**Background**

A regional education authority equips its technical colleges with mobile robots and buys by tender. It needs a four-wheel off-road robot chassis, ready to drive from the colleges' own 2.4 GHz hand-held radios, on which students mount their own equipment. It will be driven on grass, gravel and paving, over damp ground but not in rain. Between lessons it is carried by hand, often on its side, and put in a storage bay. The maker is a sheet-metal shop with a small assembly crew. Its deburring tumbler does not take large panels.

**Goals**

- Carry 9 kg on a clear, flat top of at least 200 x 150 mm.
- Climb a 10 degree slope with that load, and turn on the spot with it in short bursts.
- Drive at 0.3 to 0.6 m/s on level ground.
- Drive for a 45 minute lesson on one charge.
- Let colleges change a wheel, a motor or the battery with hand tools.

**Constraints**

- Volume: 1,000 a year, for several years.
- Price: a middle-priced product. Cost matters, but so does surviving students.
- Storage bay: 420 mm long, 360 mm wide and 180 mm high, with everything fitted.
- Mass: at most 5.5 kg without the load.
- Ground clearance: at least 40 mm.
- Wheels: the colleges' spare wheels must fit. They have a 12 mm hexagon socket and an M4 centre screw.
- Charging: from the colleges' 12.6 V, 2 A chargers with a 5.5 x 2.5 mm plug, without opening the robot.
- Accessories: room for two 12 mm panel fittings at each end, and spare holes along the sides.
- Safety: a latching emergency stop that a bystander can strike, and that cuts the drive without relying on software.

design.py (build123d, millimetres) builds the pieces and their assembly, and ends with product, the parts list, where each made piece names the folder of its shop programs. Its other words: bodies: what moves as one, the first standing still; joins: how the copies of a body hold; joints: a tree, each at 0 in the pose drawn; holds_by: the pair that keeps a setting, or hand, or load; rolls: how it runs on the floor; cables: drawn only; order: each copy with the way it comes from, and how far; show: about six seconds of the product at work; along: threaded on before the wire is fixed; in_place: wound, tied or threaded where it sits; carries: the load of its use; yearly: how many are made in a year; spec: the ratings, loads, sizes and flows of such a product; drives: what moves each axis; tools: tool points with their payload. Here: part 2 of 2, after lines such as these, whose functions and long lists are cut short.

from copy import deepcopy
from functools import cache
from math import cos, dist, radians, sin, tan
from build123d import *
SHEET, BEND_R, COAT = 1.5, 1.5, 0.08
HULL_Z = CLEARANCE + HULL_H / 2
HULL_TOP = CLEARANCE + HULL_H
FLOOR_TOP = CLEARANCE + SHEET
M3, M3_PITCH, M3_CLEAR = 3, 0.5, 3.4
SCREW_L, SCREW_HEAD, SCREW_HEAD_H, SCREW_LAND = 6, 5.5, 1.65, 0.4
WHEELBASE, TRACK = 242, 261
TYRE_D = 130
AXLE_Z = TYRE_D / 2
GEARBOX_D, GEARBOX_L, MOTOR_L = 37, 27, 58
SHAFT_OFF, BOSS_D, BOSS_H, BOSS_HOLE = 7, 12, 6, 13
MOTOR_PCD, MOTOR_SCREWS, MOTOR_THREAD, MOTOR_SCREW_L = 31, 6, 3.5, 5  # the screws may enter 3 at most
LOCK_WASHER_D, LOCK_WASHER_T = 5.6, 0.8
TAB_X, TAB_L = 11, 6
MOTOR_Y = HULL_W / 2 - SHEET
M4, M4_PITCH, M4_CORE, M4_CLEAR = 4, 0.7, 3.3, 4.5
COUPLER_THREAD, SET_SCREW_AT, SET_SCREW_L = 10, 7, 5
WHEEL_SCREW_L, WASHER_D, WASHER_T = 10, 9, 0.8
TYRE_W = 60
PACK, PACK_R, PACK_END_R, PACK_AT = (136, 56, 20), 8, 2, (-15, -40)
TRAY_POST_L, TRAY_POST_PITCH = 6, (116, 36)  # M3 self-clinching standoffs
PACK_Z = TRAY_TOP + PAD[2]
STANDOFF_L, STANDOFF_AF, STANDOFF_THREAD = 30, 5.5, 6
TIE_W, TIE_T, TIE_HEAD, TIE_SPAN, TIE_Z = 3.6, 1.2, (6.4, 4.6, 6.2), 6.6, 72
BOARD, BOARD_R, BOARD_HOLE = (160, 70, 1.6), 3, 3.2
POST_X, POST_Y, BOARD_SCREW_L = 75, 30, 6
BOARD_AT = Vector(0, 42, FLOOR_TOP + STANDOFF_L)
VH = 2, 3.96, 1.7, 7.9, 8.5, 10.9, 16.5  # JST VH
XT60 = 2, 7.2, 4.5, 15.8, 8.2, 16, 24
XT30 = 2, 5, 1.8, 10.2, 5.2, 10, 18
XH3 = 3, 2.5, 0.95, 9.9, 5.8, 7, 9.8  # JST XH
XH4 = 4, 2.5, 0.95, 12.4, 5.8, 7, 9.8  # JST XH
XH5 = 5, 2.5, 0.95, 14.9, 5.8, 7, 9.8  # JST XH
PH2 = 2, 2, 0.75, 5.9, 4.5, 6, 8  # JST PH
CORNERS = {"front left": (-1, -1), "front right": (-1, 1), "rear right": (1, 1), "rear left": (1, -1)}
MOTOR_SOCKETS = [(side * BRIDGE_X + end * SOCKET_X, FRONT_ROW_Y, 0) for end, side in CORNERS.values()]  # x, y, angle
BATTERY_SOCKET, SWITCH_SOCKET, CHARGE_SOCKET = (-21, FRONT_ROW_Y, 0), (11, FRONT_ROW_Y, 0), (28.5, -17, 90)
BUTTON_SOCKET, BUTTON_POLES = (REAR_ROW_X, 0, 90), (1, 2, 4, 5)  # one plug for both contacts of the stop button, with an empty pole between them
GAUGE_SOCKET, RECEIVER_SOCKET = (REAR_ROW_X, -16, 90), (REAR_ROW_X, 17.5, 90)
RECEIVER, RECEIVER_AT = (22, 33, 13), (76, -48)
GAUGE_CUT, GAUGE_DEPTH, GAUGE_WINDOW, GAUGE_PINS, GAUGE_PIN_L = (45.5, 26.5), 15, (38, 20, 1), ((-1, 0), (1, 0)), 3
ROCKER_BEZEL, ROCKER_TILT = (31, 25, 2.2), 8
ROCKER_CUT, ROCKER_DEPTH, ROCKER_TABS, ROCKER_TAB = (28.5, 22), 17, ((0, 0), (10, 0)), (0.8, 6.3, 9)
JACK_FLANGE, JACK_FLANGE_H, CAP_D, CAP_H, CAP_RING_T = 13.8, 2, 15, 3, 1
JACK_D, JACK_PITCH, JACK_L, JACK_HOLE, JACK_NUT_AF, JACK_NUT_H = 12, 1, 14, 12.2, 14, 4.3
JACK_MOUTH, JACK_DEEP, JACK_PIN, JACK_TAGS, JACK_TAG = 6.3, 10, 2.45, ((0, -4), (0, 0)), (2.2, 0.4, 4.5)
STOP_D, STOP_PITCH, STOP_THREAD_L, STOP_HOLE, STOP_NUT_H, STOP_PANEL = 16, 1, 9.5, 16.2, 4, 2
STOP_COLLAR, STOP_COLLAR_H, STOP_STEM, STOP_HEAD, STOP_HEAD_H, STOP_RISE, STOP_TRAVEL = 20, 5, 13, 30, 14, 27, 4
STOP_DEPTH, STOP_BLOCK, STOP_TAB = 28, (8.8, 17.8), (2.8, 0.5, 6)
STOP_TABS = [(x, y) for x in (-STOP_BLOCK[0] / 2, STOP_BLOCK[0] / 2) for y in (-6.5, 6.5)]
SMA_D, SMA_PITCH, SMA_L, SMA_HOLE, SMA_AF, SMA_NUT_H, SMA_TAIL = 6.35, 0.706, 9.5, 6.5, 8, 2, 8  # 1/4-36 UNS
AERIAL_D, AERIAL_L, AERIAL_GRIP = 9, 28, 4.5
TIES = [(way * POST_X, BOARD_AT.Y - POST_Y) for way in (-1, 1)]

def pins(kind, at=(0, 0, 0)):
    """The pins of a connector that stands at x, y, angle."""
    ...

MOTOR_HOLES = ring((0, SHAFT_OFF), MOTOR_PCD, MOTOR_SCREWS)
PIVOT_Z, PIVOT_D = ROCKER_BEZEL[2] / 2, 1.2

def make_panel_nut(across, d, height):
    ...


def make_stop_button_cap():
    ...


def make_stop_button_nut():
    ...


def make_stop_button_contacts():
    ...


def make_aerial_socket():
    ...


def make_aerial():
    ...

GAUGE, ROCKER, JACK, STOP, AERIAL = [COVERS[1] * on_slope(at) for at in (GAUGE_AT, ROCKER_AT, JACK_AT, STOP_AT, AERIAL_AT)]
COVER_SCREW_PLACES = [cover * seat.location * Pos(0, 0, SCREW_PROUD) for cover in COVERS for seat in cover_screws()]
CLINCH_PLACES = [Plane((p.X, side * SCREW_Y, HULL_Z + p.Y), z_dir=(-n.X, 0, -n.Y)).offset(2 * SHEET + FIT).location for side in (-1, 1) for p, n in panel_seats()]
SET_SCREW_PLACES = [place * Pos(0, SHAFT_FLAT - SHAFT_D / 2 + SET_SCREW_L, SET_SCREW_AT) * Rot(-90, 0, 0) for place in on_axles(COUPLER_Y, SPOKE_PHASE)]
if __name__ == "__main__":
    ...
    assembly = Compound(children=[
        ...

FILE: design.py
        STOP * make_stop_button_cap(),  # Stop button cap-1
        STOP * Pos(0, 0, STOP_PANEL - SHEET) * make_stop_button_nut(),  # Stop button nut-1
        STOP * make_stop_button_contacts(),  # Stop button contacts-1
        AERIAL * make_aerial_socket(),  # Aerial socket-1
        AERIAL * make_panel_nut(SMA_AF, SMA_D, SMA_NUT_H),  # Aerial nut-1
        AERIAL * Pos(0, 0, SMA_L - SHEET - AERIAL_GRIP) * make_aerial(),  # Aerial-1
    ])


# Wiring

MOTOR_WIRE, BATTERY_WIRE, SWITCH_WIRE, CHARGE_WIRE, SIGNAL_WIRE, RECEIVER_LEAD, COAX = 1.8, 3.5, 3, 1.5, 1.2, 3, 1.4  # outside diameters
LANE_PITCH, LANE_Z, FAR_LANES = 2, FLOOR_TOP + 4, {-1: -4, 1: -1}
ARCH = 14  # the measure from which the leads' bends and most of their rises above the plugs are set


def wire(d, colour, *stations):
    return {"d": d, "finish": f"{colour} plastic", "through": [["hull", list(at), list(way)] for at, way in stations]}


def plug_tops(kind, at):
    return [(BOARD_AT.X + x, BOARD_AT.Y + y, BOARD_AT.Z + BOARD[2] + kind[6]) for x, y in pins(kind, at)]


def motor_wires():
    """From each motor's tabs along the floor, up the standoff at its side's bridge through the tie, and over to its plug."""
    wires = []
    for (end, side), socket in zip(CORNERS.values(), MOTOR_SOCKETS):
        far = end != side  # these leads run the length of the board, outside the others
        rise_y = TIES[0][1] - TIE_SPAN - far * LANE_PITCH
        lane = FAR_LANES[side] if far else rise_y
        for k, (colour, (x, y, z)) in enumerate(zip(("black", "red"), plug_tops(VH, socket))):
            tab_x = end * WHEELBASE / 2 + (1 - 2 * k) * TAB_X  # red on the forward tab, so that the wheels of a side turn one way
            inner = 1 if abs(tab_x) < WHEELBASE / 2 else -1
            low, rise_x = LANE_Z + inner * LANE_PITCH / 2, side * POST_X + end * inner * LANE_PITCH / 2
            wires.append(wire(
                MOTOR_WIRE, colour,
                ((tab_x, side * (MOTOR_Y - MOTOR_L - TAB_L), AXLE_Z + SHAFT_OFF), (0, -side, 0)),
                ((tab_x - end * ARCH, lane, low), (-end, 0, 0)),
                ((rise_x + end * ARCH, lane, low), (-end, 0, 0)),
                ((rise_x, rise_y, TIE_Z - TIE_W), (0, 0, 1)),
                ((rise_x, rise_y, z), (0, 0, 1)),
                (((rise_x + x) / 2, (rise_y + y) / 2, z + dist((rise_x, rise_y), (x, y)) / 2), (x - rise_x, y - rise_y, 0)),
                ((x, y, z), (0, 0, -1)),
            ))
    return wires


def arch(d, colour, start, end):
    """A lead that leaves one top face and comes down on another."""
    crest = (start[0] + end[0]) / 2, (start[1] + end[1]) / 2, max(start[2], end[2]) + 2.5 * ARCH
    return wire(d, colour, (start, (0, 0, 1)), (crest, (end[0] - start[0], end[1] - start[1], 0)), (end, (0, 0, -1)))


def behind(place, x, y, depth):
    """A point behind a control, and the way in which its leads leave it."""
    return (place * Pos(x, y, -depth)).position, -place.z_axis.direction


def control_leads(d, colours, place, tabs, depth, tops, height):
    """From a control's tabs forward over the rear motors, at that height above its plug, and down into it."""
    wires = []
    for k, (colour, tab, (x, y, z)) in enumerate(zip(colours, tabs, tops)):
        start, way = behind(place, *tab, depth)
        turn = start + way * 2 * d + Vector(-4 * d, 0, -d / 2)
        crest = Vector(x + ARCH + 2 * d, y, z + height + (1 - k) * 1.5 * d)
        wires.append(wire(d, colour, (start, way), (turn, (-1, 0, 0)), (crest, (-1, 0, 0)), ((x, y, z), (0, 0, -1))))
    return wires


def control_wires():
    stop_depth, pair = STOP_DEPTH + STOP_TAB[2], ("black", "red")
    stop_tops = [plug_tops(XH5, BUTTON_SOCKET)[pole - 1] for pole in BUTTON_POLES]
    return [
        *control_leads(SWITCH_WIRE, ("red", "red"), ROCKER, ROCKER_TABS, ROCKER_DEPTH + ROCKER_TAB[2], plug_tops(XT30, SWITCH_SOCKET), 2 * ARCH),
        *control_leads(CHARGE_WIRE, pair, JACK, JACK_TAGS, JACK_L - CAP_RING_T + JACK_TAG[2], plug_tops(XH3, CHARGE_SOCKET)[::-2], 2 * ARCH),
        *control_leads(SIGNAL_WIRE, pair, GAUGE, GAUGE_PINS, GAUGE_DEPTH + GAUGE_PIN_L, plug_tops(PH2, GAUGE_SOCKET), ARCH),
        *[lead for k in (0, 2) for lead in control_leads(SIGNAL_WIRE, ("yellow", "yellow"), STOP, STOP_TABS[k:k + 2], stop_depth, stop_tops[k:k + 2], ARCH / 2)],
    ]


def other_wires():
    pack_top, receiver_top = PACK_Z + PACK[2], FLOOR_TOP + RECEIVER[2]
    battery = [arch(BATTERY_WIRE, colour, (top[0], PACK_AT[1], pack_top), top) for colour, top in zip(("black", "red"), plug_tops(XT60, BATTERY_SOCKET))]
    plug = BOARD_AT + Vector(*RECEIVER_SOCKET[:2], BOARD[2] + XH4[6])
    receiver = arch(RECEIVER_LEAD, "grey", (*RECEIVER_AT, receiver_top), tuple(plug))
    x, y = RECEIVER_AT[0] + RECEIVER[0] / 4, RECEIVER_AT[1] - RECEIVER[1] / 4
    coax = wire(COAX, "grey", behind(AERIAL, 0, 0, SHEET + SMA_TAIL), ((WHEELBASE / 2 - ARCH, 0, HULL_Z + 2 * ARCH), (-0.5, -1, 0)), ((x, y, receiver_top), (0, 0, -1)))
    return [*battery, receiver, coax]


def copies(name, *numbers):
    return [f"{name}-{n}" for n in numbers]


def thread(male, d, pitch, start, end):
    return {"male": male, "d": d, "pitch": pitch, "from": list(start), "to": list(end)}


def sems(name, d, pitch, reach, grams):
    return {"bought": name, "material": "steel", "finish": "zinc steel", "grams": grams, "threads": [thread(True, d, pitch, (0, 0, 0), (0, 0, -reach))]}


def put(names, way, travel):
    return {"put": names, "from": list(way), "travel": travel}


def outward(place):
    """The way in which a placed screw's head or a nut's body points."""
    return [round(v, 4) for v in place.z_axis.direction]


WHEELS = [(n, name, *CORNERS[name]) for n, name in enumerate(CORNERS, 1)]
SKY, GROUND = (0, 0, 1), (0, 0, -1)
GEAR_MOTOR = "gear motor 37 x 58 mm, 12 V 10 W, spur gearbox 150:1, 67 rpm, 1 N m, stall 5.5 A"
STOP_BUTTON = "emergency stop button 16 mm, 30 mm head, twist release, 2 NC"
POWER_SWITCH = "rectangular rocker switch 31 x 25, cut-out 28.5 x 22, 1-pole, 16 A"
CHARGING_JACK = "DC barrel socket, panel 5.5 x 2.5, M12, 24 V 5 A, with tethered cap"
CHARGE_GAUGE = "panel voltmeter 48 x 29 with bar display for three lithium cells, 12 V 20 mA, snap-in"
BULKHEAD = "RP-SMA bulkhead socket with nut and 250 mm coaxial lead to a U.FL plug"
SLOPE_OUT = [round(v, 4) for v in STOP.z_axis.direction]
SLOPE_IN = [-v for v in SLOPE_OUT]
PANEL = {"material": "steel DC01", "finish": "#161616 paint"}
WALL_PANEL = {**PANEL, "material": "steel HC300LA"}  # yields at 300 MPa or more, for the loads at the motors
CONNECTORS = {  # name: what is bought, colour, grams of each half, copies
    "Motor": ("JST VH connector, 2 poles, 10 A, keyed and latching", "white plastic", 0.7, len(MOTOR_SOCKETS)),
    "Battery": ("XT60 connector, 2 poles, 60 A, keyed", "yellow plastic", 3.5, 1),
    "Switch": ("XT30 connector, 2 poles, 15 A, keyed", "yellow plastic", 1, 1),
    "Charge": ("JST XH connector, 3 poles, 3 A, keyed", "white plastic", 0.3, 1),
    "Gauge": ("JST PH connector, 2 poles, 2 A, keyed", "white plastic", 0.1, 1),
    "Button": ("JST XH connector, 5 poles, 3 A, keyed", "white plastic", 0.5, 1),
    "Receiver": ("JST XH connector, 4 poles, 3 A, keyed", "white plastic", 0.4, 1),
}
ALL_SOCKETS = [f"{name} socket-{n + 1}" for name, entry in CONNECTORS.items() for n in range(entry[3])]
ALL_PLUGS = [name.replace("socket", "plug") for name in ALL_SOCKETS]
WALL_NUTS = {wall: {f"Clinch nut-{n}": place for n, place in enumerate(CLINCH_PLACES, 1) if place.position.Y * side > 0} for wall, side in (("Left wall-1", -1), ("Right wall-1", 1))}
PAYLOAD_KG, RATED_TORQUE, PEAK_TORQUE = 9, 1, 2.5
WHEEL_SPEED = 370  # degrees a second without load, at 11.1 V
KIT_GRAMS, ELECTRICS_GRAMS = 3970, 450


def wall_steps(wall, side):
    # The nuts are pressed in before the wall is coated, with their threads plugged
    steps = [{"put": [wall]}, *[put([nut], outward(place), 4) for nut, place in WALL_NUTS[wall].items()]]
    for n in (n for n, _, _, s in WHEELS if s == side):
        steps.append(put([f"Gear motor-{n}", f"Motor shaft-{n}"], (0, -side, 0), 30))
        steps.append(put(copies("Motor screw", *range(MOTOR_SCREWS * (n - 1) + 1, MOTOR_SCREWS * n + 1)), (0, side, 0), 10))
    return [{"group": wall[:-2].lower(), "steps": steps}, put([f"@{wall[:-2].lower()}"], SKY, 20)]


def wheel_steps(n, name, side):
    out = (0, side, 0)
    return [
        {"group": f"{name} tyre", "steps": [{"put": [f"Tyre-{n}"]}, put([f"Foam insert-{n}"], out, 60)]},
        {"group": f"{name} wheel", "steps": [{"put": [f"Rim-{n}"]}, put([f"@{name} tyre"], out, 60)]},
        put([f"@{name} wheel"], out, 40),
        put([f"Wheel screw-{n}"], out, 45),
    ]


product = {
    "name": "Four-wheel off-road robot chassis",
    "yearly": 1000,
    "pieces": {
        "Floor": {"folder": "floor", **PANEL},
        "Left wall": {"folder": "left_wall", **WALL_PANEL},
        "Right wall": {"folder": "right_wall", **WALL_PANEL},
        "End cover": {"folder": "end_cover", **PANEL},
        "Control cover": {"folder": "control_cover", **PANEL},
        "Lid": {"folder": "lid", **PANEL},
        "Tray": {"folder": "tray", "material": "aluminium 5052-H32", "finish": "aluminium"},
        "Coupler": {"folder": "coupler", "material": "aluminium 6061-T6", "finish": "aluminium"},
        "Rim": {"folder": "rim", "material": "ABS", "finish": "#e8261c paint"},
        "Tyre": {"folder": "tyre", "material": "rubber NR", "finish": "black rubber"},
        "Foam insert": {"folder": "foam_insert", "material": "foam", "finish": "grey foam"},
        "Driver board": {"folder": "driver_board", "material": "FR4", "finish": "green plastic"},
        "Gear motor": {"bought": GEAR_MOTOR, "material": "steel", "finish": "zinc steel", "grams": 183, "threads": [thread(False, M3, M3_PITCH, (x, y, 0), (x, y, -MOTOR_THREAD)) for x, y in MOTOR_HOLES]},
        "Motor shaft": {"bought": GEAR_MOTOR, "material": "steel", "finish": "steel", "grams": 7},
        "Panel screw": {"bought": "countersunk cross-head screw ISO 7046 M3 x 6, zinc plated, with locking patch", "material": "steel", "finish": "zinc steel", "grams": 0.4, "threads": [thread(True, M3, M3_PITCH, (0, 0, -SCREW_HEAD_H), (0, 0, -SCREW_L))]},
        "Clinch nut": {"bought": "CLINCH M3", "finish": "zinc steel"},
        "Motor screw": sems(f"button head screw M3 x {MOTOR_SCREW_L} with captive spring washer", M3, M3_PITCH, MOTOR_SCREW_L - LOCK_WASHER_T, 0.6),
        "Board screw": sems(f"button head screw M3 x {BOARD_SCREW_L} with captive spring washer", M3, M3_PITCH, BOARD_SCREW_L - LOCK_WASHER_T, 0.65),
        "Set screw": {"bought": f"ISO4026 M5x{SET_SCREW_L}"},  # set in threadlocker
        "Wheel screw": sems(f"socket cap screw M4 x {WHEEL_SCREW_L} with captive washer and nylon locking patch", M4, M4_PITCH, WHEEL_SCREW_L - WASHER_T, 2.2),
        "Standoff": {"bought": f"hexagon standoff M3 x {STANDOFF_L}, female-female, 5.5 across flats, brass", "material": "brass", "finish": "brass", "grams": 6.1, "threads": [thread(False, M3, M3_PITCH, (0, 0, z), (0, 0, z + STANDOFF_THREAD)) for z in (0, STANDOFF_L - STANDOFF_THREAD)]},
        "Tray post": {"bought": f"STANDOFF M3x{TRAY_POST_L}", "finish": "zinc steel"},
        "Tray pad": {"bought": "self-adhesive anti-slip foam pad 130 x 50 x 2", "material": "foam", "finish": "black foam", "grams": 2},
        **{f"{name} {half}": {"bought": bought, "material": "PA6", "finish": finish, "grams": grams} for name, (bought, finish, grams, _) in CONNECTORS.items() for half in ("socket", "plug")},
        "Battery": {"bought": "lithium-ion battery pack 3S2P, 11.1 V 5.2 Ah, 25 A, with balancing protection board and its own thermistor", "material": "PVC", "finish": "black plastic", "grams": 300},
        "Battery strap": {"bought": "hook-and-loop battery strap 16 x 200, with buckle", "material": "fabric", "finish": "black fabric", "grams": 4},
        "Cable tie": {"bought": "nylon cable tie, 3.6 wide, black", "material": "pa66", "finish": "black plastic", "grams": 0.5},
        "Receiver": {"bought": "radio-control receiver 2.4 GHz, 5 V 30 mA, with fail-safe, lead, U.FL socket and adhesive pad", "material": "ABS", "finish": "dark grey plastic", "grams": 9},
        "Gauge": {"bought": CHARGE_GAUGE, "material": "ABS", "finish": "black plastic", "grams": 14},
        "Gauge window": {"bought": CHARGE_GAUGE, "material": "PC", "finish": "#3a2440 plastic", "grams": 1},
        "Power switch": {"bought": POWER_SWITCH, "material": "pa66", "finish": "black plastic", "grams": 9},
        "Power switch rocker": {"bought": POWER_SWITCH, "material": "pa66", "finish": "red plastic", "grams": 3.6},
        "Charging jack": {"bought": CHARGING_JACK, "material": "PA6", "finish": "black plastic", "grams": 2.6, "threads": [thread(True, JACK_D, JACK_PITCH, (0, 0, 0), (0, 0, CAP_RING_T - JACK_L))]},
        "Jack cap": {"bought": CHARGING_JACK, "material": "rubber", "finish": "black rubber", "grams": 1},
        "Jack nut": {"bought": CHARGING_JACK, "material": "brass", "finish": "nickel", "grams": 2.1, "threads": [thread(False, JACK_D, JACK_PITCH, (0, 0, 0), (0, 0, JACK_NUT_H))]},
        "Stop button": {"bought": STOP_BUTTON, "material": "PA6", "finish": "yellow plastic", "grams": 5, "threads": [thread(True, STOP_D, STOP_PITCH, (0, 0, 0), (0, 0, -STOP_THREAD_L))]},
        "Stop button cap": {"bought": STOP_BUTTON, "material": "PA6", "finish": "red plastic", "grams": 6},
        "Stop button nut": {"bought": STOP_BUTTON, "material": "PA6", "finish": "grey plastic", "grams": 1.5, "threads": [thread(False, STOP_D, STOP_PITCH, (0, 0, -STOP_PANEL), (0, 0, -STOP_PANEL - STOP_NUT_H))]},
        "Stop button contacts": {"bought": STOP_BUTTON, "material": "PA6", "finish": "grey plastic", "grams": 5},
        "Aerial socket": {"bought": BULKHEAD, "material": "brass", "finish": "brass", "grams": 3, "threads": [thread(True, SMA_D, SMA_PITCH, (0, 0, -SHEET), (0, 0, SMA_L - SHEET))]},
        "Aerial nut": {"bought": BULKHEAD, "material": "brass", "finish": "brass", "grams": 0.4, "threads": [thread(False, SMA_D, SMA_PITCH, (0, 0, 0), (0, 0, SMA_NUT_H))]},
        "Aerial": {"bought": f"quarter-wave stub aerial 2.4 GHz, {AERIAL_L} mm, RP-SMA", "material": "ABS", "finish": "black plastic", "grams": 3.5, "threads": [thread(False, SMA_D, SMA_PITCH, (0, 0, 0), (0, 0, AERIAL_GRIP))]},
    },
    "bodies": {
        "hull": ["Floor-1"],
        **{f"{name} wheel": [f"{piece}-{n}" for piece in ("Motor shaft", "Coupler", "Set screw", "Rim", "Tyre", "Foam insert", "Wheel screw")] for n, name, _, _ in WHEELS},
        "rocker": ["Power switch rocker-1"],
        "stop cap": ["Stop button cap-1"],
    },
    "joins": [
        *[[nut, wall, "press"] for wall, nuts in WALL_NUTS.items() for nut in nuts],
        *[[f"Tyre-{n}", f"Rim-{n}", "glue"] for n, *_ in WHEELS],
        *[[socket, "Driver board-1", "solder"] for socket in ALL_SOCKETS],
        ["Receiver-1", "Floor-1", "glue"],  # an adhesive foam pad
        *[[post, "Tray-1", "press"] for post in copies("Tray post", 1, 2, 3, 4)],
        ["Tray pad-1", "Tray-1", "glue"],
        *[[strap, held, "tie"] for strap in copies("Battery strap", 1, 2) for held in ("Battery-1", "Tray-1")],
        *[[tie, post, "tie"] for tie, post in zip(copies("Cable tie", 1, 2), copies("Standoff", 1, 5))],
        *[[unit, "Control cover-1", "snap"] for unit in ("Gauge-1", "Power switch-1")],
    ],
    "joints": [
        *[{"name": name, "type": "hinge", "on": "hull", "moves": f"{name} wheel", "at": [end * WHEELBASE / 2, side * (MOTOR_Y + BOSS_H / 2), AXLE_Z], "axis": [0, 1, 0]} for _, name, end, side in WHEELS],
        {"name": "power switch", "type": "hinge", "on": "hull", "moves": "rocker", "at": list((ROCKER * Pos(0, 0, PIVOT_Z)).position), "axis": list(ROCKER.y_axis.direction), "range": [-2 * ROCKER_TILT, 0], "holds_by": ["Power switch-1", "Power switch rocker-1"]},
        {"name": "stop button", "type": "slide", "on": "hull", "moves": "stop cap", "at": list(STOP.position), "axis": SLOPE_IN, "range": [0, STOP_TRAVEL], "holds_by": ["Stop button-1", "Stop button cap-1"]},
    ],

    "drives": [{"joint": name, "by": [f"Gear motor-{n}", f"Motor shaft-{n}"], "rated": RATED_TORQUE, "peak": PEAK_TORQUE, "speed": WHEEL_SPEED, "brake": False} for n, name, _, _ in WHEELS],
    "rolls": {"along": [1, 0, 0], "wheels": [[name, f"Tyre-{n}"] for n, name, _, _ in WHEELS]},
    "tools": [{"on": "Lid-1", "at": [0, 0, HULL_TOP], "payload_kg": PAYLOAD_KG}],
    "carries": [{"on": ["Lid-1"], "newtons": round(PAYLOAD_KG * 9.81)}],
    # Battery rail: 11.1 V (12.6 V full) from the 25 A pack, by two 2.5 mm2 leads and the XT60 plug J1, through the 15 A fuse F1 to the
    # 16 A power switch (XT30 plug J6, a 1.5 mm2 pair). With the switch off, only J1, F1, J6 and the cathode of D3 are live.
    # Charging: 12.6 V 2 A from a three-cell charger, by the jack (plug J11, a 0.33 mm2 pair), the 3 A fuse F3 and the diode D3, which keeps
    # the jack dead, to F1. It works with the switch off; the pack's own board balances the cells and reads its thermistor.
    # Motor rail: 11.1 V from the switch through the 30 A relay K1 and the soft start Q1, Q3, which fills the capacitors at 3 A once the
    # contact is at rest; 5.2 A at rated torque, 12 A at most. Dropped out, K1 lays the 10 W resistor R4 across the rail: it brakes the motors
    # and takes what they generate when the robot rolls or is towed. U1 also drops K1 if the rail rises over 13.5 V; D9 clamps it meanwhile.
    # Logic rail: 11.1 V, 0.2 A, from the switch through the 0.5 A fuse F2, for K1's coil, the gate drivers, the gauge (plug J12, a 0.2 mm2
    # pair) and the regulator U2, which gives 5 V, 60 mA, to the controller U1 and the receiver.
    # Motors: one 20 A bridge a side (Q4 to Q11, gate drivers U3 to U6), 10 A plugs J2 to J5, 0.75 mm2 pairs. A motor gives 0.9 N m an ampere
    # over 0.2 A and bears 1.9 A for good. Each has its own shunt and amplifier (R11 to R14, U8 to U11): U1 cuts back a side's pulses to hold
    # either motor to 3 A, the gearbox's 2.5 N m, and rests the side after 3 s at that limit or 30 s over 1.3 A, its rated 1 N m. Spinning on
    # the spot with 9 kg takes 1.2 N m and 1.5 A. The motors have no brakes or encoders.
    # Stop button: pushed, it latches with both contacts open. One (plug J7, poles 1 and 2) lies in series with K1's coil, the other (poles 4 and 5)
    # shuts the bridges' low sides through the gate U7, 0.25 mm2 pairs; either cuts all drives without U1. U1 reads the second contact and the motor rail,
    # and closes K1 again (by Q2) only when the button is twisted out, the rail has fallen, and the sticks have been centred.
    # Receiver: plug J8, four cores (5 V, ground, speed, steering) to U1, which reads its 3.3 V pulses at TTL levels, and a coaxial lead to the aerial on the rear slope.
    # Leads are soldered and sleeved at the tabs of the motors and controls.
    "cables": [*motor_wires(), *control_wires(), *other_wires()],
    "order": [
        {"put": ["Floor-1"]},
        *wall_steps("Left wall-1", -1),
        *wall_steps("Right wall-1", 1),
        put(copies("Panel screw", *range(21, 29)), GROUND, 10),
        put(copies("Standoff", *range(1, 7)), SKY, 110),
        put(copies("Panel screw", *range(29, 35)), GROUND, 10),
        {"group": "board", "steps": [{"put": ["Driver board-1"]}, put(ALL_SOCKETS, SKY, 10)]},
        {"put": ["@board"], "path": [[0, 0, 15], [0, -30, 0], [0, 0, 70]]},
        put(copies("Board screw", *range(1, 7)), SKY, 100),
        {"group": "tray", "steps": [{"put": ["Tray-1"]}, put(copies("Tray post", 1, 2, 3, 4), SKY, 10), put(["Tray pad-1"], SKY, 20)]},
        put(["@tray"], SKY, 110),
        put(copies("Panel screw", *range(35, 39)), GROUND, 10),
        put(["Battery-1", "Receiver-1"], SKY, 110),
        {"put": copies("Battery strap", 1, 2), "in_place": "tied"},
        *[step for (n, _, _, side), place in zip(WHEELS, SET_SCREW_PLACES) for step in (put([f"Coupler-{n}"], (0, side, 0), 20), put([f"Set screw-{n}"], outward(place), 10))],
        put(["End cover-1"], (-1, 0, 0), 100),
        {"group": "rear cover", "steps": [
            {"put": ["Control cover-1"]},
            put(["Gauge-1", "Gauge window-1"], SLOPE_OUT, 25),
            put(["Power switch-1", "Power switch rocker-1"], SLOPE_OUT, 30),
            put(["Charging jack-1", "Jack cap-1"], SLOPE_OUT, 25),
            put(["Jack nut-1"], SLOPE_IN, 20),
            put(["Aerial socket-1"], SLOPE_IN, 15),
            put(["Aerial nut-1"], SLOPE_OUT, 15),
            put(["Stop button-1", "Stop button cap-1"], SLOPE_OUT, 15),
            put(["Stop button nut-1"], SLOPE_IN, 15),
            put(["Stop button contacts-1"], SLOPE_IN, 10),
        ]},
        put(["@rear cover"], (1, 0, 0), 100),
        *[put(copies("Panel screw", n + 1, n + 2), outward(COVER_SCREW_PLACES[n]), 10) for n in range(0, len(COVER_SCREW_PLACES), 2)],
        put(ALL_PLUGS, SKY, 100),
        {"put": copies("Cable tie", 1, 2), "in_place": "tied"},
        *[step for n, name, _, side in WHEELS for step in wheel_steps(n, name, side)],
        put(["Lid-1"], SKY, 10),
        put(copies("Panel screw", *range(17, 21)), SKY, 10),
        put(["Aerial-1"], SLOPE_OUT, 10),
    ],
    "show": [
        {"move": {"roll": -410}, "seconds": 2.5},
        {"move": {"roll": 0}, "seconds": 2.5},
        {"move": {"stop button": STOP_TRAVEL}, "seconds": 0.5},
        {"move": {"power switch": -2 * ROCKER_TILT}, "seconds": 0.5},
    ],
    "spec": {
        "size": [WHEELBASE + TYRE_D, TRACK + TYRE_W, HULL_TOP], "grams": KIT_GRAMS + ELECTRICS_GRAMS, "volts": 11.1,
        "loads": [{"joint": name, "newton_metres": PEAK_TORQUE} for name in CORNERS],
    },
}
